Hello,

We clean and inspect oil storage tanks, and we build our own field equipment. Today a tank has to be drained before anyone knows how much sludge lies in it or how thin its floor has become. We need a tethered swimming robot that goes in while the tank is full, maps the sludge by sonar, looks at the floor and measures its thickness, so that we can plan the cleaning. We would build 20 a year.

It goes in through a 480 mm round roof hatch, with 25 mm free all round. It may be up to 1.6 m long, for our van racks, and weigh up to 60 kg. We lift it by crane, with a safety factor of two. The oil is 850 to 900 kg/m³ and up to 20 m deep. The robot should float neutral and level, cruise at 0.5 m/s, turn on the spot, rise, sink and pitch. It must take a further 2 kg of instruments. The camera should see 25° up and 25° down. Floor plates are up to 25 mm thick.

The vapour over the oil is explosive. Power must be off before any live part leaves the oil, and also if a sealed space loses its tightness. We want IP68. If the robot dies at the bottom, we must still get it out through the same hatch with the tank full.

Our surface cabinet gives it 48 V and 800 W, over a tether with one power pair and three signal pairs. A crew on the tank roof should be able to change a drive motor without opening the sealed electronics.

Our own small machine shop will build it. Two fitters do all the assembly, and there is no money for moulds or dies. We aim at 60,000 euros each, for parts and labour.

Regards,
Field equipment, tank services

# The design

**A 480 mm hole and a wide stance**

The hatch less its margin leaves a 430 mm circle. I take a round hull of 400 mm, cut flat underneath so that it can land. The strips that clamp its skins bring it to 411 mm, which leaves 34 mm all round.

One large dry hull is the obvious layout, but at 2.5 bar a 400 mm end cap carries 0.25 × π/4 × 400² = 31 kN, and all that gas would sit in an explosive place. I flood the hull instead. A plate frame carries closed-cell foam and three small dry housings: a nose, a drive box and an electronics tube. The tube's 128 mm bore loads its caps with only 3.2 kN.

At 53 kg, neutral in 850 kg/m³ oil means displacing 53 / 0.85 = 62 litres. Oil of 900 adds 62 × 0.05 = 3.1 kg of lift. Each steel trim weight is worth 0.5 kg in oil, so five become eleven, and the keel has 18 places. The 2 kg payload replaces four weights. Foam is high and steel low, for stability.

Two vertical thrusters, 897 mm apart, give heave and pitch. Two side thrusters give drive and yaw. Fixed outside the hull they would not pass the hatch. Fixed inside they would be 223 mm apart and blow straight at the aft body. So they fold. Out, they stand 469 mm apart, and 35 N each way gives 35 × 0.469 = 16 N m of yaw against 8 N m folded.

**Folding the ducts, and letting them give**

Slides would reach that far too, but sludge would sit on their rails. I use 180 mm links on sealed shafts, with a guide rod that keeps each duct parallel while the link swings 60° aft. The other pivots are 10 mm pins in plain bushes.

Two swing motors would need two clutches and two encoders. The price aim settles it: one worm gearmotor turns one shaft, and equal 72-tooth wheels make the other mirror it. Full thrust of 60 N a duct asks 2 × 60 × 0.175 = 21 N m. The motor gives 14 N m at the links, so the ducts are swung with their propellers idle, and the worm then holds them.

A duct will hit things. The 17-tooth pinion therefore slips between friction washers at 2 × 0.10 × 4,000 N × 8.65 mm = 6.9 N m, which is 29 N m at the links. That holds full thrust but gives at 29 / 0.175, about 165 N, on one duct. The motor holds 10 N m at rest, so the clutch slips first. The links can also give 15° forward. At slip, a knock at the height of the duct's axis puts about 56% of the torque into the lower link, some 60 MPa in the shaft's 11 mm square; one at the foot under the duct puts in nearly all of it, some 105 MPa. The wheel's teeth push with 29 / 0.045 = 640 N, to which the links add up to about 700 N when a knock lands on the outer rim of a duct that is fully out; a 6903 bearing may carry about 2.5 kN at rest. The shafts are 316 and the wheels 7075. Annealed 316 yields in shear at about 0.58 × 205 = 119 MPa, so a clutch that slips 13% late could twist a shaft: each one's slip must be measured and set on the bench.

A dead robot must fold as well. One signal pair can drive the swing motor through a relay. If the motor is dead too, or a leak has cut off that pair, a 2 mm wire pulls the port link aft and slips the clutch. The lever is shortest when folded: 29 N m / 0.087 m = 333 N, so I reckon on 400 N with friction. A long, soft spring keeps the wire taut.

**Four alike thrusters**

Each has a 125 mm propeller in a 128 mm bore and a direct-drive 48 V motor in a sealed can filled with insulating oil. The motor gives 0.42 N m continuously. I estimate 35 N in light oil from that, to be tested; 60 N needs about 0.7 N m, within the 1.2 N m peak. At 0.5 m/s and a drag coefficient of 1, the frontal area of 0.13 m² drags about ½ × 850 × 0.5² × 0.13 = 14 N, so most of the 70 N is left for the tether. The four drives are held to 15 A together, 720 W, which leaves 80 W for the rest.

**Vapour above, pressure around**

Twenty metres of the heaviest oil is 1.77 bar. The three dry housings are filled with nitrogen at 2 bar, so a leak loses gas and lets no oil in. A pressure switch on each opens below 1.8 bar. An optical level switch at each end has its tip on the crown, above plugs and motors. All five sit in series on one signal pair, intrinsically safe, which holds the surface contactor closed. Data takes another pair, and folding the third. That runs through the same contactor, or it could feed the swing motor in the vapour; the power pair's breaker sits behind the contactor, so the ducts still fold with that pair off.

The fill pushes the window outward. The glass is 8 mm, toughened, and spans about 121 mm between its two bars: at 2.5 bar, 6 × 0.25 × 121² / 8 / 8² = 43 MPa, against about 120 MPa for toughened glass. Its O-ring has a 4 mm cord, to follow the glass as it lifts.

**Seeing and measuring**

The camera and two lamps ride between brass rings on a shaft inside the dry nose, so no moving seal is needed. The carrier weighs about 1 kg; 10 mm out of balance is 0.1 N m, and a servo through a 2:1 belt gives 0.6 N m. Two 6900 bearings are ample: the carrier's 10 N and the belt's 0.6 / 0.0127 = 47 N compare with about 1.2 kN each at rest.

A probe that touches the floor would catch on weld seams. Mine looks through 12 mm of oil. That gap repeats after 2 × 12 / 1.4 = 17 µs, while the back of a 25 mm plate answers after 2 × 25 / 5.9 = 8.5 µs.

**Making twenty a year**

Keel and deck are 6 mm 6061 plate, cheeks and bulkheads 10 mm, all laser-cut and screwed. One bulkhead pattern serves three places. The skins are rolled 2 mm 5052. Ducts, motor cans, tube and caps are turned; links, saddles and the drive box are milled. Guards, propellers and brow are printed in carbon-filled PA12, which bleeds off static charge. The nose would need a 34 kg billet, so it is sand-cast in A356 from a simple pattern, with bosses inside that keep its cover screws' holes blind. Motors, bearings, seals, sonar and connectors are bought.

Cables run under the deck in two guides and along the links in clips, with a loop at each duct's pivot. Every unit's lead ends in a moulded plug.

The fitters start on the keel with weights, probe, cheeks and two bulkheads. Then come the swing drive with its side thrusters, the vertical thrusters, the stern bulkhead, tube and nose, harness, deck, floats and skins. Later, a vertical thruster's guard and propeller drop out through the keel, and its motor lifts out through the deck. For the electronics, skins and side floats come off and the tube slides off its tray.

**Check against the request**

Hatch: met, 34 mm all round with the ducts folded. Length: met, 1,390 mm, or about 1,520 mm over the rescue wire's end, which runs out 138 mm as the ducts fold. Mass: met, 53 kg, or 56 kg with the weights for the heaviest oil. Lifting at twice that weight, 1,110 N: met; the stern bulkhead sees about 60 MPa, the deck at its fore eye, which takes the larger share, 660 × 174 / 4 / (100 × 6² / 6) = 48 MPa, where 6061-T6 yields at about 240 MPa, and the eyes are rated at 230 kg. Oil still in the hull adds to this, so it must come up slowly and drain. Neutral trim from 850 to 900 kg/m³, and the 2 kg payload: met by count of weights; level trim to be tested. Twenty metres, IP68 and the 2.5 bar proof: to be tested. Speed: to be tested. Turning, rising, sinking and pitching: met by the layout. Sludge map: not shown; the sonar images range and bearing ahead, not height, so how it yields the sludge's depth must be worked out, or a profiling sonar added. Floor to 25 mm: met on a clean floor; thick sludge under the probe will blind it. Is it enough to measure at the bare spots that the sonar finds?

Camera: 25° down is met, with 27° − asin(1.47 × sin 2°) = 24° of tilt. Upward it is missed: the shaft tilts 30°, but the brow's edge cuts into the view from atan(49/111) = 24°, and the flat pane, which faces 27° down, bends that to asin(sin 51° / 1.47) − 27° = 5° in oil. Seeing 25° up takes an upright pane and asin(1.47 × sin 25°) = 38° of tilt both up and down, so a new nose casting: is it worth that to you?

Power off at the surface: missed. The sonar's upper edge lies 204 mm ahead of the fore switch's tip and 40 mm below it, so with the nose up by more than atan(40/204) = 11° the live sonar leaves the oil first, and only a pilot who stays within 10° of level there prevents it. A third level switch must lie across the brow's front edge, above the sonar. The brow is only 3.5 to 9 mm thick there, so the switch's seat, the way of its leads and the angle that it allows have to be worked out. Approval for the vapour zone is still to be tested. Power off when a sealed space leaks: met for the three gas-filled housings except near 20 m, where a leak in the heaviest oil stops at 1.77 bar, only 0.03 bar under the switching point: the switches' scatter must be worked out, and point and fill raised if it is larger; missed for the four motor cans, which hold insulating oil and have no switch. Each can needs a pressure switch in the loop, a fill at 2 bar and a stop in front of its shaft seal, which that fill would push out; what a warm motor adds to the pressure, and a cold tank takes from it, has to be tested. A housing filled at 20 °C falls to about 1.8 bar at 0 °C and may trip its switch, so the crew fills it at most 10 °C warmer than the oil, which costs 3 × 10 / 293 = 0.1 bar. Rescue with a dead motor or after a leak: to be tested, since a floating robot gives the wire its 400 N only once most of its weight hangs out of the oil, and the ducts must fold before they reach the hatch. The stern gets there first, so each robot must come with a hand puller of 200 mm stroke, which is braced against it and gives the 400 N over the wire's 138 mm, or over 295 − 123 = 172 mm if a knock has left the ducts 15° forward. 48 V and 800 W: met at the robot, at the cost of full thrust on all four at once; the tether drops 5 V, so the cabinet must give 53 V and 53 × 16.7 = 885 W: can yours? Motor change with the electronics closed: met. No moulds or dies: missed by the nose's pattern and core box; will you pay for these, or shall I redraw the nose in welded plate? Twenty a year by two fitters: to be tested on the first build. Built in your own shop: open until you tell me which of laser-cutting, rolling, printing, casting and gear-cutting it can do.

Cost: not costed; prices and hours must be added up against the 60,000 euros before release. The single swing motor, four alike thrusters, common bulkhead and cast nose serve it.

Two more trade-offs are mine. Clutch wear of 0.3 mm leaves 25 N m against the 21 needed, so once a year a spring balance pulls one unfolded duct aft, and new friction washers go in if the clutch slips under 25 / 0.175 = 143 N. And the robot finds sludge but doesn't remove it; only the 2 kg payload is there for a small tool.

The model that follows has neither the third level switch, nor the motor cans' switches and stops, nor a nose that sees 25° up, nor the hand puller. I won't release it before the level switch, the pressure switches' scatter, the motor cans, the hand puller, the sludge map and the cost are settled, and you have answered on the camera, the sludge, the cabinet, the nose's pattern and your shop.

design.py (build123d, millimetres) builds the pieces and their assembly, and ends with product, the parts list, where each made piece names the folder of its shop programs. Its other words: bodies: what moves as one, the first standing still; joins: how the copies of a body hold; joints: a tree, each at 0 in the pose drawn; stops: copies that meet at the end of a range; loops: pins that close a linkage; couples: gears, screws, belts and cables; springs: their two ends; cables: drawn only; order: each copy with the way it comes from, and how far; show: about six seconds of the product at work; yearly: how many are made in a year; spec: the ratings, loads, sizes and flows of such a product; drives: what moves each axis; tools: tool points with their payload; balances: it walks, flies, swims or balances; tolerances: datums, sizes and fits that matter, by piece. Part 1 of 5:

FILE: design.py
"""Tethered swimming robot for oil tanks. x points to port, y aft from the brow, z up from the keel."""
import functools
import math

from build123d import *


def sin(degrees):
    return math.sin(math.radians(degrees))


def cos(degrees):
    return math.cos(math.radians(degrees))


def tan(degrees):
    return math.tan(math.radians(degrees))


def polar(radius, degrees, centre=(0, 0)):
    return centre[0] + radius * cos(degrees), centre[1] + radius * sin(degrees)


def both(points):
    """The points and their mirror images, with the first coordinate negated."""
    return [(side * p[0], *p[1:]) for p in points for side in SIDES]


def closed(half):
    """A symmetric outline from its one half."""
    return [*half, *[(-p[0], *p[1:]) for p in reversed(half)]]


SIDES = (1, -1)  # port, starboard
PITCH = {3: 0.5, 4: 0.7, 5: 0.8, 6: 1, 10: 1.5, 12: 1.5, 16: 1.5, 20: 1.5}
CLEAR = {3: 3.4, 4: 4.5, 5: 5.5, 6: 6.6, 10: 11}
SINK = 2.24  # head of an ISO 10642 screw, in diameters
LEAD_IN = 0.5
PRESS, BEARING_FIT = 0.02, 0.01  # interference of a bush or dowel, and of the one ring of a bearing that is pressed
BEARING_SLIDE, END_PLAY = 0.01, 0.2  # play of its other ring, and of a shaft between its two bearings
GROOVE = {2: (2.7, 1.5), 3: (4, 2.3), 4: (5.4, 2.9)}  # width and depth of an O-ring's groove, by cord
GLAND, BIG_GLAND = 12, 16
SOCKET_HEX, SOCKET_L, SOCKET_TAIL = (17, 4), 14, 8  # subsea connectors on an M12 thread
PLUG_GRIP, PLUG_AXIS, PLUG_BOOT = 8, 10, 16  # their angle plugs: thread, height of the lead over the socket, and its reach
# Tube, nose and swing box are filled with nitrogen at 2 bar, above the 1.7 bar of 20 m of oil, so any leak loses gas; a switch on each opens under 1.8 bar.
PRESSURE_SWITCH_L, RATED_BAR = 22, 2.5  # the housings are tested to 2.5 bar

# Hull
HULL_R, AXIS_Z, SKIN_T = 200, 95, 2
FLOAT_R = HULL_R - SKIN_T
SKIN_MID_R = HULL_R - SKIN_T / 2
WAIST_GAP, SKIN_FOOT = 0.3, -25  # degrees from the waist
RECESS_FRONT, RECESS_BACK, STERN = 487, 957, 1309
SKIN_END = 1358
# Cut-outs in the skins: y, degrees above the waist, corner radius
SIDE_CUTS = [
    [(-9, -3), (-9, 48), (122, 48, 10), (143, 36), (222, 3.6), (216, 3.6), (216, -3)],
    [(RECESS_FRONT, -3), (RECESS_FRONT, 45, 10), (750, 45, 40), (RECESS_BACK, 13, 15), (RECESS_BACK, -3)],
    [(STERN, -3), (STERN, 37, 3), (1350, 37), (1360, 52), (1370, 52), (1370, -3)],
    [(436, 5, 8), (436, 30, 14), (213, 30, 14), (268, 5, 6)],
    [(1030, 48, 14), (838, 48, 12), (838, 41, 12), (965, 20.5, 16), (1030, 39, 14)],
    [(1172, 30, 4), (1072, 30, 4), (1036, 18.5, 3), (1172, 18.5, 4)],
    [(1258, 5.5, 8), (1258, 12.3, 8), (1008, 12.3, 8), (1008, 5.5, 8)],
]
CROWN_CUTS = [  # one half of each
    [(-9, 54), (12, 58), (162, 58, 14)],
    [(190, 41, 14), (430, 41, 14), (430, 77, 4), (462, 77, 4), (462, 62, 14), (600, 62, 14)],
    [(652, 62, 12), (1025, 62, 12), (1025, 77, 4), (1078, 77, 4), (1078, 40, 12), (1250, 40, 4), (1268, 49, 6), (1305, 49, 4)],
    [(1337, 49, 4), (1370, 49)],
]
FORE_SKIN = (216, 520)
FORE_SKIN_CUTS = [
    [(210, -3.6), (232, -3.6, 2), (232, -28), (210, -28)],
    [(RECESS_FRONT, 3), (RECESS_FRONT, -16, 12), (526, -16), (526, 3)],
    [(277, -5.5, 8), (437, -5.5, 8), (437, -18, 12), (277, -18, 8)],
]
AFT_SKIN_CUTS = [[(1008, -5, 8), (1258, -5, 8), (1258, -17.5, 10), (1008, -17.5, 10)]]
STRIP_W, STRIP_T, STRIP_PAD, STRIP_CHANNEL = 26, 5, 18, (16, 2)
FORE_STRIP, AFT_STRIP = (214, RECESS_FRONT), (RECESS_BACK, 1333)
FORE_STRIP_SCREWS, AFT_STRIP_SCREWS, STRIP_SCREW_Z = (223, 478), (969, 1300), 8
INSERT_D, INSERT_L, INSERT_X = 8, 25, 197.65  # inserts and pillars end on the skin's back, so that the foam takes no preload
INSERT_Y, *PILLAR_Y = FORE_STRIP_SCREWS + AFT_STRIP_SCREWS
PILLAR_STUD, PILLAR_RELIEF, PILLAR_TAP_L, PILLAR_BAR = 8, (3.8, 1.6), 12, (3, 80)  # the hole for a tommy bar: diameter and place

# Frame
KEEL_T, DECK_Z, DECK_T, DECK_HALF, FRAME_T = 6, 236, 6, 98, 10
DECK_TOP = DECK_Z + DECK_T
CHEEK_IN = 82
CHEEK_X, CHEEK_OUT = CHEEK_IN + FRAME_T / 2, CHEEK_IN + FRAME_T
BULKHEAD_Y = (482, 962, STERN - FRAME_T)  # front faces
FORE_END = BULKHEAD_Y[0] + FRAME_T
BULKHEAD_SCREW_Z = (40, 205)
KEEL_SCREW_Y = ((256, 360, 462), (990, 1122, 1280))
DECK_SCREW_Y = ((190, 300, 420, 468), (840, 985, 1105, 1282))
TUNNEL_Y, TUNNEL_D, TUNNEL_Z = (308, 1205), 165, 122
TUNNEL_HOLE, TUNNEL_SLOT, LEDGE_D, LEDGE_L = 150, 10, 4, 14  # guard and propeller leave through the keel, the fore ones a little aft, past the nose
KEEL_HALF, KEEL_WAIST = 168, 70
KEEL_OUTLINE = [(124, 82, 10), (152, 130, 40), (KEEL_HALF, 225, 40), (KEEL_HALF, 520, 5), (KEEL_WAIST, 520, 25), (KEEL_WAIST, RECESS_BACK, 25), (KEEL_HALF, RECESS_BACK, 5), (KEEL_HALF, STERN, 10)]
KEEL_WINDOWS = [(0, 170, 236, 96), (0, 1051, 140, 70), *both([(128, 373, 56, 254), (128, 1133, 56, 316)])]  # centre and size
DECK_FRONT = 17
DECK_WINDOWS = [(0, 164, 140, 60), (0, 575, 130, 140), (0, 682, 130, 44), (0, 779, 130, 94), (0, 957, 130, 44), (0, 1066, 140, 102)]
SONAR_BODY, SONAR_Z = (112, 100, 40), 215  # its own black face fills the brow between the scallops, flush and bare to the oil
SONAR_END, SONAR_PLAY, SONAR_FACE_PLAY, SONAR_LUG, SONAR_SOCKET_Z = SONAR_BODY[1], 1, 0.5, (150, 44, 8), 224
SONAR_SCREWS = both([(66, 62), (66, 88)])
# Landed, the probe looks through 12 mm of oil: that gap repeats after 17 us, behind the back-wall echo of any floor under 50 mm
PROBE_Y, PROBE_THREAD, PROBE_GAP, PROBE_HOLE = 860, 20, 12, 24
BRIDGE, BRIDGE_SPAN, BRIDGE_SCREWS = (64, 30, 16), 36, both([(25, 0)])  # open fore and aft, so that no gas stays under the probe
PROBE_Z = KEEL_T + BRIDGE[2]
WEIGHT, WEIGHT_X, BAY_WEIGHT_X, WEIGHT_SCREW_X = (60, 40, 30), 31, 50, 18
WEIGHT_Y, BAY_WEIGHT_Y = (690, 734, 778, 822, 905), (416, 459, 994, 1108)
WEIGHT_PLACES = both([(WEIGHT_X, y) for y in WEIGHT_Y] + [(BAY_WEIGHT_X, y) for y in BAY_WEIGHT_Y])
WEIGHTS = [*[(-WEIGHT_X, WEIGHT_Y[k]) for k in (0, 2, 3, 4)], (WEIGHT_X, WEIGHT_Y[3])]  # level and neutral in oil of 850 kg/m3; each weighs 0.5 kg in it
EYE_Y, EYE_WELL, DECK_PLUG_Y = (900, 456), 52, (398, 995)  # a sling of two legs lifts it level
PLUG_WELLS = [(0, 385, 70, 66), (0, 985, 70, 86)]  # centre and size: room for fingers round the deck plugs' sleeves
# A level switch at each end has its tip on the crown, so at any pitch one of them leaves the oil before the plugs and motors between them
SWITCH_Y, SWITCH_TIP_Z, SWITCH_WELL, DECK_TONGUE = (204, 1350), AXIS_Z + HULL_R, 26, (40, 1360)  # the tongue: width and end; each well drains past the deck
CABLE_GUIDE, CABLE_GUIDE_Y, CABLE_GUIDE_SCREW_X, CABLE_SLOT = (104, 47, 10), 838, 32, (50, 40.5)  # slot: width and depth
HARNESS_GUIDE_Y, TIE_HOLES, TIE_HOLE_D = 718, both([(45, 211)]), 5  # a second, bright guide stands in the recess; a cable tie passes the holes in its legs
STERN_EYE_Z, STERN_PLUG, STERN_PLUG_D = 115, (56, 106), 20
WIRE_D, WIRE_HOLE, WIRE_R, WIRE_GUIDE_X, WIRE_STOP = 2, 5, 143, 44, (6.6, 6)  # the rescue wire, which pulls the port link aft
# Its take-up: between the two aft bulkheads a spring in a tube pushes the wire's stop aft, with 7.5 N when the ducts are out and 3.4 N when they are stowed
TAKE_UP_TUBE, TAKE_UP_PLAY, TAKE_UP_Y = (8, 0.5), 0.5, (BULKHEAD_Y[1] + FRAME_T, BULKHEAD_Y[2])
TAKE_UP_COLLAR, TAKE_UP_SPIGOT, TAKE_UP_BORE, TAKE_UP_FLARE, TAKE_UP_FIT = 2, 5, 2.6, 4, 0.1  # a bush at each end
SPRING_WIRE, SPRING_D, SPRING_COILS, SPRING_FREE = 0.6, 6.6, 175, 420  # soft, so that it lasts; with the links on their forward stop its coils keep the gap of EN 13906
GAP_X, GAP_Z = 77.5, 228  # the way past a vertical thruster

# Floats
SEAM_Z = 211
TOP_SEAMS = (15, 176, 446, 800, BULKHEAD_Y[1], TUNNEL_Y[1], 1390)
FORE_FLOAT_END, SIDE_SEAM = 514, 1182
FLOAT_FLAT = (190, 489, 77)  # x of the flat at the fore floats' back edge, and y and z of its corner
CROWN_SLOPE, BROW_TOP = 21, 259
TOP_SCREWS = both([(83, 52), (46, 118), (83, 226), (83, 360), (83, 498), (83, 752), (83, 910), (83, 1130), (83, 1258)])
TOP_SEAT_Z, SIDE_SEAT_X, FLOAT_BORE, FLOAT_HOLE = 261, 171, 16, 8.5
SLEEVE, NOSE_SPACER = (8, 1), (10, 2)  # tubes that take the screws' pull: diameter and wall
SPACER_SEAT = (10.2, 1)
SIDE_SCREWS = [(252, 169), (348, 169), (925, 172), (1160, 148), (1160, 24), (1250, 148), (1250, 24)]  # y, z
CHANNEL_HALF, CHANNEL_Z, CHANNELS = 42, 262, ((TUNNEL_Y[0], 484), (812, TUNNEL_Y[1]))

# Nose
NOSE_SLOPE, BROW_KINK_Z, BROW_SEAM_Z, BROW_HALF, BROW_FOOT_S = 27, 191, 214, 134.8, 78.5
NOSE_TOP, NOSE_FRONT, NOSE_BACK, NOSE_BACK_Z = 210, 26, 239, 68
NOSE_HALF, NOSE_SIDE_T, NOSE_WALL, NOSE_FRONT_T = 143, 12, 8, 14
LIP_Y, LIP_N, LIP_IN = 21, 5, 135.2  # the side walls stand out beside brow and window
GLASS_N, GLASS_T, GLASS_S, GLASS_W = 5, 8, (72, 198.5), 269
SEAT_N = GLASS_N + GLASS_T
OPENING_S, OPENING_W, OPENING_R, WINDOW_SEAL_OUT = (86, 186.5), 235, 10, 5.5
WINDOW_CORD = 4  # the O-ring follows the glass as the fill lifts it against its strips
BAR_FOOT, BAR_LIP, BAR_OVER = 9, 5, 3
BAR_SCREW_X = range(-120, 121, 30)  # they hold the glass against the fill
GLAZING, GLAZING_GAP = (4, 1.5), 1.2  # hard rubber strip between bar and glass
SCALLOP_X, SCALLOP_R, BROW_SCREW_Z, BROW_SEAT_Y = 68, 9, 203, 13
BROW_CAP_SCREWS, BROW_TONGUE = both([(68, 36)]), (18, 36, 10)
NOSE_SCREWS, NOSE_TOP_SCREWS = both([(137, 148), (137, 172), (137, 208)]), both([(86, 33)])  # from keel and deck
NOSE_GLAND, NOSE_VALVE, NOSE_SWITCH, NOSE_GLAND_FACE = (70, 40), (-70, 27), (-70, 53), (24, 1.6)  # x, z of socket, purge valve and pressure switch on the back wall
COVER_CENTRE, COVER_W, COVER_H, COVER_UPRIGHT = (149, 107.5), 180, 201, 59
COVER_FLANGE_T, COVER_T, COVER_WALL, COVER_BEVEL = 5, 22, 4, 10
COVER_SCREW_IN, COVER_SEAL_IN, COVER_BOSS_IN, COVER_POCKET_IN = 6.5, 12.5, 15, (24, 26.5)  # the pocket: at the sides, and under the bevels
BACKING_D, BACKING_H = (22, 10), 3  # a cast boss inside the nose, foot and top, keeps each cover screw's hole blind and tight
HATCH, HATCH_D = (122, 148), 70  # under each cover
TILT = (147, 72)
TILT_RANGE = 30
FLANGE_D, FLANGE_T, FLANGE_BODY_D, FLANGE_SCREW_R, TILT_BEARING_X = 62, 4, 44, 26.5, 118
FLANGE_FLAT, FLANGE_PLAY = 25, 0.5  # the flat leaves the cover's O-ring an unbroken face
TILT_END_PLAY = 0.4  # casting, flanges, bearings and shaft scatter by 0.2 together
TILT_SHAFT_D, TILT_FLAT, TILT_END_X, PULLEY_FLAT = 16, 1, 159.5, (3.5, 8)  # the pulley's flat: from the axis, and length
RING_D, RING_T, RING_HUB_D, RING_L, RING_X, RING_HOLE = 72, 4, 28, 16, (11, 55), 13
RING_SCREWS, SENSOR_SCREWS = [(22, -8), (22, 8)], both([(6, 28), (6, -28)])
RING_TIES, TILT_FLAT_L = [(27, -17), (27, 17)], 135  # spacers make one carrier of the rings; the flat's ends centre it by its set screws
HEXAGON_STANDOFF_M = 3  # thread, major diameter
HEXAGON_STANDOFF_L = 40  # length
HEXAGON_STANDOFF_AF = 5.5  # width across flats
HEXAGON_STANDOFF_DEPTH = 8  # thread depth from each end; half of L where it runs right through
BELT_LENGTH, BELT_PITCH, PULLEY_TEETH, BELT_CENTRES, BELT_X = 158, 2, (40, 20), 48.6, 155
SERVO_TURN, SERVO_SEAT_X, PULLEY_SCREW_Z = -8, 137, -8
SERVO_AT = polar(BELT_CENTRES, SERVO_TURN, TILT)
SERVO_CASE, SERVO_EARS, SERVO_OFFSET, SERVO_SCREWS = (40.4, 20), 54.5, 10.1, [(x, y) for x in (-34.85, 14.65) for y in (-5, 5)]

# Thruster: z runs downstream from the duct's mouth
DUCT_D, DUCT_BORE, DUCT_L, DUCT_Z = 146, 128, 116, 103
RIM_SCREW_R, SPOKES, PAD_SCREW_Z = 68.5, (30, 150, 270), (22, 44, 66, 88)
GUARD_T, GUARD_BORE, SPOKE_W, HUB_D, HUB_CAP_T, HUB_SCREW_R = 5, 132, 9, 54, 14, 19
PROP_Z, PROP_L, PROP_HUB_D, PROP_D, PROP_PITCH, PROP_BLADES = 36, 25, 48, 125, 70, 3  # pitch and blade sections give 36 N in water at the motor's rated torque
PROP_SECTIONS = [(20, 20, 5), (36, 26, 3.6), (50, 27, 2.6), (64, 20, 1.8)]  # radius, chord, thickness
PROP_EDGE, PROP_BORE, PROP_SEAT_Z, DRIVE_PIN_Z = 0.8, 8, 44, 58
STRUT_T, CAN_D, CAN_Z, CAN_SCREW_R = 8, 62, 62, 28  # motor and bearings
STATOR_D, STATOR_L, STATOR_Z, STATOR_BORE, ROTOR_BORE = 50, 14, 84, 35, 26
BEARING_6900, BEARING_6903 = (10, 22, 6), (17, 30, 7)
SEAL_W, MOTOR_SEAL, MOTOR_SEAL_Z, MOTOR_BEARING_Z = 7, (9, 22), 62.5, (71.5, 107)  # the bearing passes over the seal's track without touching
CAP_Z, CAP_SEAL_Z, CAP_FLANGE_T, TAIL_D, TAIL_END, POD_GLAND = 107, 111, 6, 44, 165, (19, 148)
CAP_FLANGE_Z, CAP_BORE, LEAD_NOTCH = DUCT_L + STRUT_T, (19, 157), (-12.5, 8, 28)
GLAND_FLAT_Z = 134  # socket or gland seats on a flat from here to the tail's end, free for a spanner
SADDLE_HALF, SADDLE_APEX, LOW_SADDLE_R, HIGH_SADDLE_R, LOW_SADDLE_L, HIGH_SADDLE_L = 38, 102, CHEEK_IN, 92, 98, 110
SADDLE_NOTCH, SADDLE_LEAD, FLUTE, FLUTE_AT = (26, 36), 1, (16, 2, 0.6), 43  # the notch: from the middle, and length
SADDLE_RIB_Z = [z for near in range(6, 27, 5) for z in (near, HIGH_SADDLE_L - near)]

# Swing
LINK_L, LINK_OUT, SWING_RANGE = 180, 13, 60  # degrees aft of abeam when out
OVERTRAVEL = 15
ROOT = (45, 586)
GUIDE_OFFSET, PIVOT = (16, -26), (-14, 36)  # the pivot lies inboard and aft of the duct's mouth by so much
TIP = polar(LINK_L, LINK_OUT, ROOT)
GUIDE_ROOT, GUIDE_TIP, GUIDE_PIVOT = [(p[0] + GUIDE_OFFSET[0], p[1] + GUIDE_OFFSET[1]) for p in (ROOT, TIP, PIVOT)]
DUCT_AT = (TIP[0] - PIVOT[0], TIP[1] - PIVOT[1])
LINK_W, LINK_EYE_R, LINK_HUB_R, UPPER_T, LOWER_T = 14, 11, 15, 16, 10
LUG_T, LUG_WALL, FENDER_D, FENDER_T, FENDER_V, FENDER_W = 12, (14, 20), 22, 9, (11, 38), 113  # the fore lobe has a bolt, the aft one a wheel
AXLE, AXLE_HEAD, AXLE_THREAD_L, FENDER_PLAY, LUG_COLLAR = (5, 6), (9, 4), 8, 0.3, (12, 6)
FOOT_BLOCK, FOOT_U, FOOT_V, FOOT_W, FOOT_SCREW_V, FOOT_TOE = (12, 34, 16), 16, 60, FENDER_D / 2 - DUCT_Z, 10, (60, 9, 1.5)  # the toe: reach, depth, tip
PIN_D, PIN_HEAD, PIN_THREAD_L, PIN_PLAY, BUSH_D, BUSH_FLANGE_T = 10, (16, 3), 9, 0.5, 12, 1
BUSH_WALL, BUSH_PLAY, CLIP_X, CLIP_REACH = (BUSH_D - PIN_D) / 2, 0.2, (75, 100), 11
POD_CLIP_V, CLIP_TAP_L = 77, 7  # a third clip, on the high saddle, ends the cable's loop round the duct's pivot
LUG_TOP = DUCT_Z + HIGH_SADDLE_R + LUG_T
UPPER_Z = LUG_TOP + BUSH_FLANGE_T + BUSH_PLAY
LOWER_Z = DUCT_Z - LOW_SADDLE_R - BUSH_FLANGE_T - LOWER_T
# Swing drive
MODULE, WHEEL_TEETH, PINION_TEETH, BACKLASH = 1.25, 72, 17, 0.08
WHEEL_PHASE = 90 / WHEEL_TEETH  # a quarter of a pitch from the keyway, so that two equal wheels mesh
PINION_AT = (ROOT[0], ROOT[1] - MODULE * (WHEEL_TEETH + PINION_TEETH) / 2)
PINION_TURN = 90 + 180 / PINION_TEETH + (-90 - LINK_OUT - WHEEL_PHASE) % (360 / WHEEL_TEETH) * WHEEL_TEETH / PINION_TEETH
WHEEL_Z, WHEEL_T, PINION_Z, PINION_L = 172, 12, 171.5, 13
WHEEL_HUB_D, WHEEL_LAND = 28, (20, 0.5)
# The pinion slips between two greased friction washers at 6.9 N m (2 x 0.10 x 4 kN x 8.65 mm), which is 29 N m at the links against 21 from full thrust.
# Three nested pairs of disc springs in series are squeezed by 1.8 mm, so 0.3 mm of wear still leaves 25 N m.
CLUTCH_BORE, CLUTCH_D, CLUTCH_FLAT, CLUTCH_PITCH, FRICTION_T, CLUTCH_PLATE_T, CLUTCH_NUT = 12, 24, 5, 1, 1, 3, (17, 4)
DISC_SPRING, DISC_FITTED, DISC_PAIRS = (12.2, 28, 1.25), 1.5, 3  # DIN 2093, 2.1 free
DISC_PAIR_H = DISC_FITTED + DISC_SPRING[2]
CLUTCH_PLATE_Z = PINION_Z + PINION_L + FRICTION_T
DISC_Z = CLUTCH_PLATE_Z + CLUTCH_PLATE_T
CLUTCH_NUT_Z = DISC_Z + DISC_PAIRS * DISC_PAIR_H
SPINDLE_Z, SPINDLE_SHOULDER, SPINDLE_END, JOURNAL_D, JOURNAL_PLAY, SPINDLE_BUSH_L = 164, 205, 210.5, 8, 0.03, (4, 5.5)  # it runs in two bushes, so the motor takes no side load
SPINDLE_BORE, SPINDLE_FLAT, SPINDLE_BORE_L, SPINDLE_MOUTH = 8.06, 3.03, 12, (8.5, 1.5)  # for a shaft of 8 mm, 7 over its flat
MOTOR_PILOT, MOTOR_PILOT_L, MOTOR_PILOT_PLAY = 13, 1.5, 0.02  # the gearmotor's boss centres it in the plate, in line with the spindle's bush
DOME_R, DOME_ROOM, DOME_Z, DOME_FLOOR, DOME_TOP = 20, 30, SPINDLE_SHOULDER + END_PLAY / 2 + BUSH_FLANGE_T, 211.5, 215
BOX_Z, BOX_FLOOR, BOX_TOP, BOX_WALL, BOX_RIM, LID_T = 122, 6, 189, 4, 12, 6
BOX_R, BOX_CORNER, BOX_CORNER_R, BOX_BOSS_R, BOX_BEARING_Z, BOX_SEAL_OUT = 49, (64, 517), 11, 19, 135, 2.7
LID_SCREWS = both([(28, 498.5), polar(18.5, -45, BOX_CORNER), polar(56.5, -16, ROOT), polar(56.5, 45, ROOT), (28, 642.5)])
LID_DOWELS, BOX_SCREWS, BOX_SWITCH = [(0, 498.5), (0, 642.5)], both([(45, 138), (45, 168)]), (0, 612)
BOX_VALVE, PIN_TAP_L = (0, 570), 11
LID_SOCKET, LEAD_HOLE = (-12, 526), (-9, 548)  # all the wiring stays on the lid, and passes a bush in the motor plate
LEAD_BORE, LEAD_BUSH_L = 8, 7.5
LEAD_HOLE_D = LEAD_BORE + 2 * BUSH_WALL - PRESS
MOTOR_PLATE_Z, MOTOR_PLATE_T, POSTS, POST_D = 162, 5, [(70, 530), (-70, 530), (0, 557)], 9
PLATE_TOP, PLATE_DOWELS, PLATE_DOWEL_DEEP = MOTOR_PLATE_Z + MOTOR_PLATE_T, both([(70, 538)]), 6
GEARMOTOR_SCREWS = [(x, y) for x in (-35, 13) for y in (-15, 15)]
STOP_R, STOP_D, STOP_L = 30, 14, 12
STOP_AT = polar(STOP_R, LINK_OUT + 90, ROOT)
ENCODER_Z, ENCODER_RING, HEAD_AT, HEAD, HEAD_SCREWS = 156, (20, 32, 7), (-ROOT[0], ROOT[1] - 22), (22, 11, 8), both([(7, 0)])
HEADS = both([HEAD_AT])  # the encoder's head, and a pressure sensor opposite
ROOT_D, ROOT_END_D, ROOT_SQUARE, SQUARE_PLAY, SQUARE_R, ROOT_SEAL_D, ROOT_HOLE = 15, 14, 11, 0.06, 1, 26, 24
FLAT_BAND = 0.02  # each flat of a root shaft's squares is held to so much either way
SEAL_LEDGE = 2  # the shafts' seals go in from inside, so that the fill presses them on a ledge
ROOT_SEAL_Z = (BOX_Z + SEAL_LEDGE, LUG_TOP - SEAL_LEDGE - SEAL_W)
KEY, KEY_L, KEY_SEAT, KEY_Z = 5, 16, 3, WHEEL_Z + 8.4  # DIN 6885 A, for a shaft of 17

# Electronics: the tube lies across the aft body
TUBE_AT, TUBE_D, TUBE_BORE, TUBE_WAIST = (1056, 100), 140, 128, (134, 148)  # the waist: diameter and length
TUBE_CAP_D, TUBE_CAP_T, TUBE_SPIGOT_L, TUBE_SCREW_R, PORT_R, PORTS = 164, 12, 14, 76, 44, 8
TRAY_T, TRAY_HALF, TRAY_END, TRAY_TABS, TRAY_TAB_H, TRAY_SCREW = 2, 54, -86, (11, 35), 16, (23, 10)
TONGUE_W, TONGUE_HOLE = 9.4, (10, 6)  # the tray's free end rests in the sensor cap
BOARD, BOARD_X, BOARD_Z = (150, 88, 1.6), -9, 6
BOARD_SCREWS = [(x, y) for x in (-70, 70) for y in (-39, 39)]
DRIVE, DRIVE_AT, DRIVE_SCREWS = (44, 36, 14), [(x, y) for x in (-54, -6) for y in (-20, 20)], both([(16, 0)])
COMPUTER, COMPUTER_X, COMPUTER_SCREWS = (48, 64, 22), 44, [(0, -24), (0, 24)]
PLUGS = {"supply": (60, 0), "tether": (64, -22), "probe": (42, 34), "swing": (41, 18), "sonar": (42, -4), "nose": (42, -18), "computer": (42, -34),  # on the board
         **{f"drive {k + 1}": (x - BOARD_X, math.copysign(35, y)) for k, (x, y) in enumerate(DRIVE_AT)}}
TUBE_LAND, TUBE_RAMP, TUBE_STEP = 20, 3, 0.5  # behind each O-ring's land a ramp leads to the narrower bore
RAIL_X, RAIL_L, RAIL_IN, RAIL_H, RAIL_R = -6, 140, 46, 8, 61.5  # two rails lead the tray's heat through soft pads into the tube's wall
RAIL_LEAD, RAIL_PAD_T, RAIL_DOWELS = (8, 1.5), 2.5, both([(36, 50)])  # each end tapers: length and drop; the tube squeezes a pad by 0.5, give or take 0.25
RAIL_PIN_HOLE, RAIL_PIN_SLOT = 3.03, (4.5, 3.1)  # in the tray, one dowel of each rail stands in a reamed hole and the other in a slot: length and width
RAIL_NOTCHES, RAIL_NOTCH, RAIL_SCREWS = (-48, 0, 48), (12, 55), both([(24, 50), (63, 50)])  # a notch: width and floor
GAP_PAD, GAP_PAD_X = (40, 28, 6.6), -31  # under the converters
CABLE_BAY_X, DRAIN_W, CABLE_D, TETHER_D, LOOP_D = 152, 50, 6, 8, 4

UP = (Align.CENTER, Align.CENTER, Align.MIN)
DOWN = (Align.CENTER, Align.CENTER, Align.MAX)
ACROSS = Plane(origin=(0, 0, 0), x_dir=(1, 0, 0), z_dir=(0, -1, 0))  # sketches in x, z


# ---------------------------------------------------------------- features


def shape(points):
    """A polygon; a third number rounds that corner."""
    with BuildSketch() as sketch:
        Polygon(*[p[:2] for p in points], align=None)
        for x, y, radius in [p for p in points if len(p) > 2]:
            fillet(sketch.vertices().sort_by_distance((x, y, 0))[0], radius)
    face = sketch.face()
    return face if face.normal_at().Z > 0 else -face


def window(x, y, width, height, radius=12):
    return shape([(x + i * width / 2, y + j * height / 2, radius) for i, j in ((-1, -1), (1, -1), (1, 1), (-1, 1))])


def wrapped(circles):
    """The outline of a band stretched round circles (x, y, radius), given anticlockwise."""
    tangents = []
    for (x0, y0, r0), (x1, y1, r1) in zip(circles, circles[1:] + circles[:1]):
        tangents.append(math.degrees(math.atan2(y1 - y0, x1 - x0) - math.acos((r0 - r1) / math.hypot(x1 - x0, y1 - y0))))
    with BuildSketch() as sketch:
        with BuildLine():
            for k, (x, y, r) in enumerate(circles):
                x1, y1, r1 = circles[(k + 1) % len(circles)]
                CenterArc((x, y), r, tangents[k - 1], (tangents[k] - tangents[k - 1]) % 360)
                Line(polar(r, tangents[k], (x, y)), polar(r1, tangents[k], (x1, y1)))
        make_face()
    return sketch.face()


def arc_slot(radius, start, sweep, width):
    with BuildSketch() as sketch:
        SlotArc(Edge.make_circle(radius, start_angle=start, end_angle=start + sweep), width)
    return sketch.face()


def prism(face, plane, start, end, mode=Mode.ADD):
    """Extrudes a flat outline between two heights over a plane."""
    extrude(plane.offset(start) * face, amount=end - start, dir=plane.z_dir, mode=mode)


def turned(profile, mode=Mode.ADD):
    """Revolves a profile (radius, z) about z."""
    revolve(Plane.XZ * shape(profile), Axis.Z, mode=mode)


def on(points, normal=(0, 0, 1)):
    """Places on a face with that outward normal."""
    return [Location(Plane(origin=p, z_dir=normal)) for p in points]


def level(points, z):
    return [(p[0], p[1], z) for p in points]


def beside(points, x):
    return [(x, p[0], p[1]) for p in points]


def drilled(places, d, depth):
    with Locations(*places):
        Cylinder(d / 2, depth, align=DOWN, mode=Mode.SUBTRACT)


def tapped(places, d, depth):
    """Blind threads, with the tap drill's run-out under them."""
    drilled(places, d, depth)
    drilled(places, d - PITCH[d], depth + 2.5 * PITCH[d])


def countersunk(places, d, depth):
    drilled(places, CLEAR[d], depth)
    with Locations(*places):
        Cone(d / 2, SINK * d / 2, (SINK - 1) * d / 2, align=DOWN, mode=Mode.SUBTRACT)


def seat(places, d, depth):
    """A bore with a lead-in at its mouth."""
    drilled(places, d, depth)
    with Locations(*places):
        Cone(d / 2, d / 2 + LEAD_IN, LEAD_IN, align=DOWN, mode=Mode.SUBTRACT)


def grown(face, by):
    return Face(face.outer_wire().offset_2d(by))


def seal_groove(path, plane, cord):
    width, depth = GROOVE[cord]
    prism(grown(path, width / 2) - grown(path, -width / 2), plane, -depth, 0, Mode.SUBTRACT)


def mirrored(part):
    with BuildPart() as other:
        mirror(part, about=Plane.YZ)
    return other.part


def gear_outline(teeth, phase=0):
    """Involute teeth, 20 degrees, the first centred at phase."""
    pitch_r = MODULE * teeth / 2
    base_r, root_r, tip_r = pitch_r * cos(20), pitch_r - 1.25 * MODULE, pitch_r + MODULE
    involute = lambda r: math.degrees(math.tan(math.acos(base_r / r)) - math.acos(base_r / r))
    half = lambda r: 90 / teeth - math.degrees(BACKLASH / 2 / pitch_r) + involute(pitch_r) - involute(max(r, base_r))
    radii = [root_r + (tip_r - root_r) * k / 5 for k in range(6)]
    edges = []
    for k in range(teeth):
        a = phase + k * 360 / teeth
        rising, falling = [[Vector(*polar(r, a + way * half(r))) for r in radii] for way in (-1, 1)]
        edges += [Edge.make_spline(rising), Edge.make_three_point_arc(rising[-1], polar(tip_r, a), falling[-1]), Edge.make_spline(falling[::-1]),
                  Edge.make_three_point_arc(falling[0], polar(root_r, a + 180 / teeth), polar(root_r, a + 360 / teeth - half(root_r)))]
    return Face(Wire(edges))


def keyway_top(bore):
    return bore / 2 + KEY - KEY_SEAT + 0.3


def keyway(bore, length):
    Box(keyway_top(bore), KEY, length, align=(Align.MIN, Align.CENTER, Align.MIN), mode=Mode.SUBTRACT)


# ---------------------------------------------------------------- skins


def unrolled(degrees):
    return math.radians(degrees) * SKIN_MID_R


def skin_cut(points):
    return shape([(p[0], unrolled(p[1]), *p[2:]) for p in points])


def strip_holes(stations, angle):
    return [Face(Wire.make_circle(2, Plane((y, unrolled(angle), 0)))) for y in stations]


STRIP_SCREW_ANGLE = math.degrees(math.asin(STRIP_SCREW_Z / SKIN_MID_R))


def upper_skin_flat():
    """Span in y, span in degrees, and the cut-outs of the blank."""
    over = lambda points: [(p[0], 180 - p[1], *p[2:]) for p in reversed(points)]
    cuts = [*SIDE_CUTS, *map(over, SIDE_CUTS), *[half + over(half) for half in CROWN_CUTS]]
    holes = [h for angle in (STRIP_SCREW_ANGLE, 180 - STRIP_SCREW_ANGLE) for h in strip_holes(FORE_STRIP_SCREWS + AFT_STRIP_SCREWS, angle)]
    return (0, SKIN_END), (WAIST_GAP, 180 - WAIST_GAP), [*map(skin_cut, cuts), *holes]


def fore_skin_flat():
    return FORE_SKIN, (SKIN_FOOT, -WAIST_GAP), [*map(skin_cut, FORE_SKIN_CUTS), *strip_holes(FORE_STRIP_SCREWS, -STRIP_SCREW_ANGLE)]


def aft_skin_flat():
    return (RECESS_BACK, STERN), (SKIN_FOOT, -WAIST_GAP), [*map(skin_cut, AFT_SKIN_CUTS), *strip_holes(AFT_STRIP_SCREWS, -STRIP_SCREW_ANGLE)]


def radial_cutter(cut):
    """A cut-out of the flat blank, as a solid whose walls point at the hull's axis."""
    middle = cut.bounding_box().center().Y / SKIN_MID_R
    wires = []
    for height in (HULL_R / 2, HULL_R + 5):
        def spot(p):
            angle = p.Y / SKIN_MID_R
            r = height / math.cos(angle - middle)
            return Vector(r * math.cos(angle), p.X, AXIS_Z + r * math.sin(angle))
        edges = []
        for edge in cut.outer_wire().edges():
            for start, end in ((0, 0.5), (0.5, 1)) if edge.is_closed else ((0, 1),):
                flat = [edge @ (start + (end - start) * k / 8) for k in range(9)]
                square = edge.geom_type == GeomType.LINE and min(abs(flat[0].X - flat[-1].X), abs(flat[0].Y - flat[-1].Y)) < 1e-6
                edges.append(Edge.make_line(spot(flat[0]), spot(flat[-1])) if square else Edge.make_spline([spot(p) for p in flat], parameters=list(range(9))))
        wires.append(Wire(edges))
    return Solid.make_loft(wires, ruled=True)


def rolled_skin(span, angles, cuts):
    start, end = angles
    with BuildPart() as skin:
        with BuildSketch(ACROSS.offset(-span[0])):
            with BuildLine():
                for r in (FLOAT_R, HULL_R):
                    CenterArc((0, AXIS_Z), r, start, end - start)
                for a in angles:
                    Line(polar(FLOAT_R, a, (0, AXIS_Z)), polar(HULL_R, a, (0, AXIS_Z)))
            make_face()
        extrude(amount=span[1] - span[0], dir=(0, 1, 0))
        add([radial_cutter(cut) for cut in cuts], mode=Mode.SUBTRACT)
    return skin.part


def make_upper_skin():
    return rolled_skin(*upper_skin_flat())


@functools.cache
def make_port_fore_skin():
    return rolled_skin(*fore_skin_flat())


def make_starboard_fore_skin():
    return mirrored(make_port_fore_skin())


@functools.cache
def make_port_aft_skin():
    return rolled_skin(*aft_skin_flat())


def make_starboard_aft_skin():
    return mirrored(make_port_aft_skin())


def waist_strip(span, stations):
    """Lies along x from the hull's station 0, its back on z = 0."""
    with BuildPart() as strip:
        prism(window(sum(span) / 2, 0, span[1] - span[0], STRIP_W, 2), Plane.XY, 0, STRIP_T)
        width, depth = STRIP_CHANNEL
        prism(window(sum(stations) / 2, 0, stations[1] - stations[0] - STRIP_PAD, width, 3.5), Plane.XY, STRIP_T - depth, STRIP_T, Mode.SUBTRACT)
        countersunk(on([(x, side * STRIP_SCREW_Z, STRIP_T) for x in stations for side in SIDES]), 3, STRIP_T)
    return strip.part


def make_fore_strip():
    return waist_strip(FORE_STRIP, FORE_STRIP_SCREWS)


def make_aft_strip():
    return waist_strip(AFT_STRIP, AFT_STRIP_SCREWS)


# ---------------------------------------------------------------- floats


def hull_section(x0, x1, z0, z1=AXIS_Z + HULL_R):
    with BuildSketch() as section:
        with Locations(Location((0, AXIS_Z), -90)):
            Circle(FLOAT_R)
        add(shape([(x0, z0), (x1, z0), (x1, z1), (x0, z1)]), mode=Mode.INTERSECT)
    return section.face()


def crown_facet():
    """All that lies over the slanted top of the nose."""
    return shape([(-10, BROW_TOP - 10 * tan(CROWN_SLOPE)), (120, BROW_TOP + 120 * tan(CROWN_SLOPE)), (-10, 320)])


def nose_facets():
    for side in SIDES:
        prism(shape([(side * BROW_HALF, 0), (side * (BROW_HALF + 31), 50), (side * 200, 50), (side * 200, 0)]), Plane.XY, SEAM_Z, DECK_TOP, Mode.SUBTRACT)


def top_float(k):
    """The k-th block on the deck, from the nose."""
    y0, y1 = TOP_SEAMS[k:k + 2]
    with BuildPart() as block:
        prism(hull_section(-HULL_R, HULL_R, SEAM_Z), ACROSS, -y1, -y0)
        with Locations((0, 0, DECK_TOP)):
            Box(2 * DECK_HALF + 1, 3000, 50, align=DOWN, mode=Mode.SUBTRACT)
        if y0 < BULKHEAD_Y[1] and y1 > FORE_FLOAT_END:  # over the recess
            with Locations((0, (FORE_FLOAT_END + BULKHEAD_Y[1]) / 2, DECK_TOP)):
                Box(2 * HULL_R, BULKHEAD_Y[1] - FORE_FLOAT_END, 50, align=DOWN, mode=Mode.SUBTRACT)
        crown = AXIS_Z + HULL_R
        drilled(on([(0, y, crown) for y in TUNNEL_Y]), TUNNEL_D, 100)
        for start, end in CHANNELS:
            prism(window(0, (start + end) / 2, 2 * CHANNEL_HALF, end - start, 14), Plane.XY, CHANNEL_Z, crown, Mode.SUBTRACT)
        for well in PLUG_WELLS:
            prism(window(*well), Plane.XY, DECK_Z, crown, Mode.SUBTRACT)
        drilled(on([(0, y, crown) for y in SWITCH_Y]), SWITCH_WELL, 100)
        drilled(on([(0, y, crown) for y in EYE_Y]), EYE_WELL, 100)
        drilled(on(level(TOP_SCREWS, crown)), FLOAT_BORE, crown - TOP_SEAT_Z)
        drilled(on(level(TOP_SCREWS, crown)), FLOAT_HOLE, 100)
    return block.part


def make_nose_float():
    with BuildPart() as block:
        add(top_float(0))
        prism(crown_facet(), Plane.YZ, -HULL_R, HULL_R, Mode.SUBTRACT)
        nose_facets()
        prism(window(0, 0, SONAR_BODY[0] + 3, 2 * (SONAR_END + 8), 11), Plane.XY, DECK_Z, SONAR_Z + SONAR_BODY[2] + SONAR_PLAY, Mode.SUBTRACT)  # room for the sonar
    return block.part


def make_fore_float():
    return top_float(1)


def make_middle_float():
    return top_float(2)


def make_lifting_float():
    return top_float(3)


def make_aft_float():
    return top_float(4)


TAIL_FACET, TAIL_SLOPE = 272, 18  # height at the tail's end


def make_tail_float():
    end = TOP_SEAMS[-1]
    with BuildPart() as block:
        add(top_float(5))
        prism(shape([(end, TAIL_FACET), (end, 320), (end - 100, TAIL_FACET + 100 * tan(TAIL_SLOPE))]), Plane.YZ, -HULL_R, HULL_R, Mode.SUBTRACT)
        for side in SIDES:
            prism(shape([(side * 92, end), (side * 170, end - 50), (side * 170, end)]), Plane.XY, SEAM_Z, AXIS_Z + HULL_R, Mode.SUBTRACT)
    return block.part


INSERTS, PILLARS = [[(y, AXIS_Z + side * STRIP_SCREW_Z) for y in stations for side in SIDES] for stations in ([INSERT_Y], PILLAR_Y)]


def side_float(outline):
    """A block on the port cheek, with that outline in y and z."""
    with BuildPart() as block:
        prism(hull_section(CHEEK_OUT, HULL_R, KEEL_T), ACROSS, -STERN, 0)
        prism(shape(outline), Plane.YZ, 0, HULL_R, Mode.INTERSECT)
        screws = on(beside(SIDE_SCREWS, HULL_R), (1, 0, 0))
        drilled(screws, FLOAT_BORE, HULL_R - SIDE_SEAT_X)
        drilled(screws, FLOAT_HOLE, HULL_R)
        drilled(on(beside(PILLARS, HULL_R), (1, 0, 0)), FLOAT_HOLE, HULL_R)
        drilled(on(beside(INSERTS, HULL_R), (1, 0, 0)), INSERT_D + 0.2, HULL_R - INSERT_X + INSERT_L)
    return block.part


def nose_back(z, gap=0):
    """y of the nose housing's back at that height."""
    return NOSE_BACK + gap - max(z - NOSE_BACK_Z, 0) * tan(NOSE_SLOPE)


def float_flat():
    _, y, z = FLOAT_FLAT
    return shape([(y, z, 6), (FORE_FLOAT_END + 10, z), (FORE_FLOAT_END + 10, SEAM_Z), (y, SEAM_Z)])


@functools.cache
def make_port_fore_float():
    back = [(nose_back(z, 2), z) for z in (-10, NOSE_BACK_Z, SEAM_Z)]
    with BuildPart() as block:
        add(side_float([(229, KEEL_T), (FORE_FLOAT_END, KEEL_T), (FORE_FLOAT_END, SEAM_Z), back[2], (nose_back(186, 2), 186, 12), (164, 182), (214, 110, 20), (214, 80), (229, 66, 20)]))
        prism(shape([back[0], (*back[1], 20), back[2], (100, SEAM_Z), (100, -10)]), Plane.YZ, 0, NOSE_HALF + COVER_T + 1.5, Mode.SUBTRACT)  # room for the nose's cover
        prism(float_flat(), Plane.YZ, FLOAT_FLAT[0], HULL_R, Mode.SUBTRACT)
    return block.part


def make_starboard_fore_float():
    return mirrored(make_port_fore_float())


@functools.cache
def make_port_wedge_float():
    y0, y1 = TOP_SEAMS[3:5]
    with BuildPart() as block:
        add(side_float([(y0, DECK_TOP), (y0, 214), (y1, 134), (y1, DECK_TOP)]))
        prism(shape([(0, DECK_Z), (STERN, DECK_Z), (STERN, 300), (0, 300)]), Plane.YZ, 0, DECK_HALF + 0.5, Mode.SUBTRACT)
    return block.part


def make_starboard_wedge_float():
    return mirrored(make_port_wedge_float())


@functools.cache
def make_port_aft_float():
    y, z = TUBE_AT
    r = TUBE_CAP_D / 2 + 2
    with BuildPart() as block:
        add(side_float([(BULKHEAD_Y[1], KEEL_T), (SIDE_SEAM, KEEL_T), (SIDE_SEAM, SEAM_Z), (BULKHEAD_Y[1], SEAM_Z)]))
        drilled(on([(CHEEK_OUT, y, z)], (-1, 0, 0)), 2 * r, TUBE_CAP_T + 8)
        prism(window(BULKHEAD_Y[1], AXIS_Z, 60, 40, 11), Plane.YZ, 0, CHEEK_OUT + TUBE_CAP_T + 8, Mode.SUBTRACT)  # the pillars stand close to the tube's cap
        prism(window(y, z + 60, 120, 240, 59), Plane.YZ, 0, CABLE_BAY_X, Mode.SUBTRACT)  # room for glands and cables
        prism(window(y, z + 25, 60, 120, 20), Plane.YZ, 0, CABLE_BAY_X + 12, Mode.SUBTRACT)
        prism(window(y, 0, DRAIN_W, 2 * z), Plane.YZ, 0, CABLE_BAY_X, Mode.SUBTRACT)  # drains the bay, and lets a hose reach the purge valve
    return block.part


def make_starboard_aft_float():
    return mirrored(make_port_aft_float())


@functools.cache
def make_port_stern_float():
    return side_float([(SIDE_SEAM, KEEL_T), (STERN, KEEL_T), (STERN, SEAM_Z), (SIDE_SEAM, SEAM_Z)])


def make_starboard_stern_float():
    return mirrored(make_port_stern_float())


def tube_length(section, length):
    d, wall = section
    with BuildPart() as tube:
        with BuildSketch():
            Circle(d / 2)
            Circle(d / 2 - wall, mode=Mode.SUBTRACT)
        extrude(amount=length)
    return tube.part


def make_top_sleeve():
    return tube_length(SLEEVE, TOP_SEAT_Z - DECK_TOP)


def make_side_sleeve():
    return tube_length(SLEEVE, SIDE_SEAT_X - CHEEK_OUT)


PILLAR_L = INSERT_X - CHEEK_OUT


def pillar_profile():
    """Its shoulder seats on z = 0, with the M5 thread below."""
    r, (neck, relief) = INSERT_D / 2, PILLAR_RELIEF
    return [(0, -PILLAR_STUD), (2, -PILLAR_STUD), (2.5, LEAD_IN - PILLAR_STUD), (2.5, -relief), (neck / 2, -relief), (neck / 2, 0), (r, 0), (r, PILLAR_L), (0, PILLAR_L)]

def make_strip_pillar():
    """Holds skins and strips to a cheek, and earths them there"""
    d, z = PILLAR_BAR
    with BuildPart() as pillar:
        turned(pillar_profile())
        tapped(on([(0, 0, PILLAR_L)]), 3, PILLAR_TAP_L)
        drilled(on([(INSERT_D / 2, 0, z)], (1, 0, 0)), d, INSERT_D)
    return pillar.part


# ---------------------------------------------------------------- frame

KEEL_SCREWS = both([(CHEEK_X, y) for bay in KEEL_SCREW_Y for y in bay])
DECK_SCREWS = both([(CHEEK_X, y) for bay in DECK_SCREW_Y for y in bay])
CABLE_GUIDE_SCREWS = both([(CABLE_GUIDE_SCREW_X, y) for y in (CABLE_GUIDE_Y, HARNESS_GUIDE_Y)])
PROBE_SCREWS = [(x, PROBE_Y + y) for x, y in BRIDGE_SCREWS]
WEIGHT_HOLES, WEIGHT_SCREWS = [[(x + side * WEIGHT_SCREW_X, y) for x, y in places for side in SIDES] for places in (WEIGHT_PLACES, WEIGHTS)]
BULKHEAD_SCREWS = [(y + FRAME_T / 2, z) for y in BULKHEAD_Y for z in BULKHEAD_SCREW_Z]
FOOT_SCREWS = [(FOOT_U, FOOT_V + side * FOOT_SCREW_V) for side in SIDES]
PAD_SCREWS = [(y + u, TUNNEL_Z + v) for y in TUNNEL_Y for u, v in both(FOOT_SCREWS)]  # into a low saddle's four tapped holes
LEDGES = [(y, TUNNEL_Z - LEDGE_D / 2) for y in TUNNEL_Y]  # dowels on which the saddles come to rest
TUBE_SCREWS = [polar(TUBE_SCREW_R, a, TUBE_AT) for a in (45, 135, 225, 315)]


def make_keel():
    with BuildPart() as keel:
        with BuildSketch():
            add(shape(closed(KEEL_OUTLINE)))
            add([window(*w) for w in KEEL_WINDOWS], mode=Mode.SUBTRACT)
            with Locations((0, TUNNEL_Y[0] + TUNNEL_SLOT / 2)):
                SlotOverall(TUNNEL_HOLE + TUNNEL_SLOT, TUNNEL_HOLE, rotation=90, mode=Mode.SUBTRACT)
            with Locations((0, TUNNEL_Y[1])):
                Circle(TUNNEL_HOLE / 2, mode=Mode.SUBTRACT)
            with Locations(*both([ROOT])):
                Circle(11, mode=Mode.SUBTRACT)  # a key reaches the root shafts' screws
            with Locations((0, PROBE_Y)):
                Circle(PROBE_HOLE / 2, mode=Mode.SUBTRACT)
        extrude(amount=KEEL_T)
        countersunk(on(level(KEEL_SCREWS + NOSE_SCREWS + WEIGHT_HOLES + PROBE_SCREWS, 0), (0, 0, -1)), 5, KEEL_T)
    return keel.part


def make_probe_bridge():
    """Stands on the keel, and holds the probe's face level with its underside."""
    width, length, height = BRIDGE
    with BuildPart() as bridge:
        prism(window(0, 0, width, length, 4), Plane.XY, 0, height)
        Box(BRIDGE_SPAN, length, PROBE_GAP - KEEL_T, align=UP, mode=Mode.SUBTRACT)
        drilled(on([(0, 0, height)]), PROBE_THREAD, height)
        drilled(on(level(BRIDGE_SCREWS, height)), 5, height)
    return bridge.part


def make_deck():
    tongue, end = DECK_TONGUE
    with BuildPart() as deck:
        with BuildSketch():
            add(shape(closed([(DECK_HALF, DECK_FRONT, 8), (DECK_HALF, STERN, 8), (tongue / 2, STERN, 8), (tongue / 2, end, 8)])))
            add([window(*w) for w in DECK_WINDOWS], mode=Mode.SUBTRACT)
            add(window(0, 0, SONAR_BODY[0] + 2 * SONAR_PLAY, 2 * (SONAR_END + SONAR_PLAY), 6), mode=Mode.SUBTRACT)
            with Locations(*[(0, y) for y in TUNNEL_Y]):
                Circle(TUNNEL_HOLE / 2, mode=Mode.SUBTRACT)  # motor, struts and propeller lift out through it
        extrude(amount=DECK_T)
        countersunk(on(level(DECK_SCREWS + NOSE_TOP_SCREWS, DECK_T)), 5, DECK_T)
        countersunk(on(level(BROW_CAP_SCREWS + SONAR_SCREWS + CABLE_GUIDE_SCREWS, DECK_T)), 4, DECK_T)
        drilled(on(level(TOP_SCREWS, DECK_T)), 5, DECK_T)
        drilled(on([(0, y, DECK_T) for y in DECK_PLUG_Y + SWITCH_Y]), GLAND, DECK_T)
        drilled(on([(0, y, DECK_T) for y in EYE_Y]), 10, DECK_T)
    return deck.part


def cheek(bay, outline, windows):
    """A side plate of the frame, drawn in the hull's y and z; countersunk on both faces, so that it serves either side."""
    y0, y1 = min(p[0] for p in outline), max(p[0] for p in outline)
    here = lambda points, z: level([p for p in points if y0 < p[0] < y1], z)
    with BuildPart() as plate:
        with BuildSketch():
            add(shape(outline))
            add(windows, mode=Mode.SUBTRACT)
        extrude(amount=FRAME_T)
        for z, normal in ((FRAME_T, (0, 0, 1)), (0, (0, 0, -1))):
            countersunk(on(here(BULKHEAD_SCREWS, z), normal), 5, FRAME_T)
            countersunk(on(here(PAD_SCREWS, z), normal), 4, FRAME_T)
        drilled(on(here(SIDE_SCREWS + TUBE_SCREWS + PILLARS, FRAME_T)), 5, FRAME_T)
        drilled(on(here(LEDGES, FRAME_T)), LEDGE_D - PRESS, FRAME_T)
        tapped(on([(y, KEEL_T, FRAME_T / 2) for y in KEEL_SCREW_Y[bay]], (0, -1, 0)), 5, 12)
        tapped(on([(y, DECK_Z, FRAME_T / 2) for y in DECK_SCREW_Y[bay]], (0, 1, 0)), 5, 12)
    return plate.part


def make_fore_cheek():
    front = [(nose_back(SEAM_Z, 3), DECK_Z, 3), (nose_back(SEAM_Z, 3), SEAM_Z), (nose_back(0, 3), NOSE_BACK_Z), (nose_back(0, 3), KEEL_T)]
    windows = [window(364, 68, 204, 88), window(413, 172, 110, 92), shape([(196, 216, 6), (276, 216, 8), (276, 184, 8), (212, 184, 6)]), shape([(224, 159, 6), (342, 159, 8), (342, 129, 8), (239, 129, 6)])]
    return cheek(0, [*front, (FORE_END, KEEL_T), (FORE_END, DECK_Z)], windows)


def make_aft_cheek():
    y, z = TUBE_AT
    outline = [(815, DECK_Z, 3), (815, 212, 3), (BULKHEAD_Y[1], 138, 10), (BULKHEAD_Y[1], KEEL_T), (STERN, KEEL_T), (STERN, DECK_Z)]
    windows = [Face(Wire.make_circle(TUBE_D / 2 + 0.2, Plane((y, z, 0)))), window(y, 202, 130, 28), window(1214, 73, 148, 78), window(1205, 142, 62, 26), window(1262, 190, 56, 56), window(1155, 190, 44, 56), window(915, 203, 64, 26, 10)]
    return cheek(1, outline, windows)


def make_bulkhead():
    """Drawn in the hull's x and z; one pattern of holes serves all three."""
    with BuildPart() as plate:
        with BuildSketch():
            add(shape(closed([(CHEEK_IN, KEEL_T), (CHEEK_IN, DECK_Z)])))
            add([window(-11, 204, 110, 40), window(0, 50, 132, 68), window(0, 156, 64, 32), window(-44, 110, 44, 28, 10)], mode=Mode.SUBTRACT)
        extrude(amount=FRAME_T)
        drilled(on(level(BOX_SCREWS, FRAME_T)), CLEAR[5], FRAME_T)
        drilled(on([(0, STERN_EYE_Z, FRAME_T)]), 10, FRAME_T)
        drilled(on([(*STERN_PLUG, FRAME_T)]), STERN_PLUG_D, FRAME_T)  # a bare thread, which earths the frame
        drilled(on([(GAP_X, GAP_Z, FRAME_T)]), WIRE_HOLE, FRAME_T)
        for side in SIDES:
            tapped(on([(side * CHEEK_IN, z, FRAME_T / 2) for z in BULKHEAD_SCREW_Z], (side, 0, 0)), 5, 12)
    return plate.part


def make_cable_guide():
    """Drawn in the hull's x and z; it is lifted round the laid harness and screwed under the deck, and the aft one leads the rescue wire too."""
    width, height, thickness = CABLE_GUIDE
    with BuildPart() as guide:
        with BuildSketch():
            add(shape(closed([(width / 2, DECK_Z - height, 8), (width / 2, DECK_Z)])))
            add(window(0, DECK_Z, CABLE_SLOT[0], 2 * CABLE_SLOT[1], 5), mode=Mode.SUBTRACT)
        extrude(amount=thickness)
        for z, normal in ((thickness, (0, 0, 1)), (0, (0, 0, -1))):
            countersunk(on([(WIRE_GUIDE_X, GAP_Z, z)], normal), 4, thickness)
        drilled(on(level(TIE_HOLES, thickness)), TIE_HOLE_D, thickness)
        tapped(on(both([(CABLE_GUIDE_SCREW_X, DECK_Z, thickness / 2)]), (0, 1, 0)), 4, 12)
    return guide.part


def make_take_up_tube():
    return tube_length(TAKE_UP_TUBE, TAKE_UP_Y[1] - TAKE_UP_Y[0] - 2 * TAKE_UP_COLLAR - TAKE_UP_PLAY)


TAKE_UP_SEAT = TAKE_UP_COLLAR + TAKE_UP_SPIGOT


def take_up_bush_profile():
    """Its collar seats on a bulkhead at z = 0; one spigot stands in the bulkhead, the other in the tube."""
    (d, wall), bore, flare, c = TAKE_UP_TUBE, TAKE_UP_BORE / 2, TAKE_UP_FLARE / 2, 0.3
    outer, inner = (WIRE_HOLE - TAKE_UP_FIT) / 2, (d - TAKE_UP_FIT) / 2 - wall
    return [(flare, -FRAME_T), (outer - c, -FRAME_T), (outer, c - FRAME_T), (outer, 0), (d / 2, 0), (d / 2, TAKE_UP_COLLAR), (inner, TAKE_UP_COLLAR),
            (inner, TAKE_UP_SEAT - c), (inner - c, TAKE_UP_SEAT), (bore, TAKE_UP_SEAT), (bore, flare - bore - FRAME_T)]


def make_take_up_bush():
    with BuildPart() as bush:
        turned(take_up_bush_profile())
    return bush.part


# The wire runs out by so much as the ducts come home, and its stop then meets the aft bush
WIRE_SPAN = [math.dist(polar(WIRE_R, LINK_OUT + swing, ROOT), (WIRE_GUIDE_X, CABLE_GUIDE_Y)) for swing in (0, SWING_RANGE)]
WIRE_TRAVEL = round(WIRE_SPAN[0] - WIRE_SPAN[1])
SPRING_Y, WIRE_STOP_Y = TAKE_UP_Y[0] + TAKE_UP_SEAT, TAKE_UP_Y[1] - TAKE_UP_SEAT - WIRE_TRAVEL - WIRE_STOP[1]


def make_take_up_spring():
    return tube_length((SPRING_D, SPRING_WIRE), WIRE_STOP_Y - SPRING_Y)


def make_nose_spacer():
    return tube_length(NOSE_SPACER, DECK_Z - NOSE_TOP + SPACER_SEAT[1])


def make_trim_weight():
    with BuildPart() as weight:
        Box(*WEIGHT, align=UP)
        drilled(on(level(both([(WEIGHT_SCREW_X, 0)]), WEIGHT[2])), 5, WEIGHT[2])
    return weight.part


# ---------------------------------------------------------------- nose

# The slanted face of the nose: x to port, y up the slope, z outward; s runs down from the kink, n inward
SLOPE = Plane(origin=(0, 0, BROW_KINK_Z), x_dir=(1, 0, 0), z_dir=(0, -cos(NOSE_SLOPE), -sin(NOSE_SLOPE)))
SLOPE_OUT = tuple(SLOPE.z_dir)
BAR_SCREW_S = (GLASS_S[0] - 0.5 - BAR_FOOT / 2, GLASS_S[1] + 0.5 + BAR_FOOT / 2)


def on_slope(s, n):
    return s * sin(NOSE_SLOPE) + n * cos(NOSE_SLOPE), BROW_KINK_Z - s * cos(NOSE_SLOPE) + n * sin(NOSE_SLOPE)


def slope_y(z, n):
    return (BROW_KINK_Z - z) * tan(NOSE_SLOPE) + n / cos(NOSE_SLOPE)


def slope_z(y, n):
    return BROW_KINK_Z - (y - n / cos(NOSE_SLOPE)) / tan(NOSE_SLOPE)
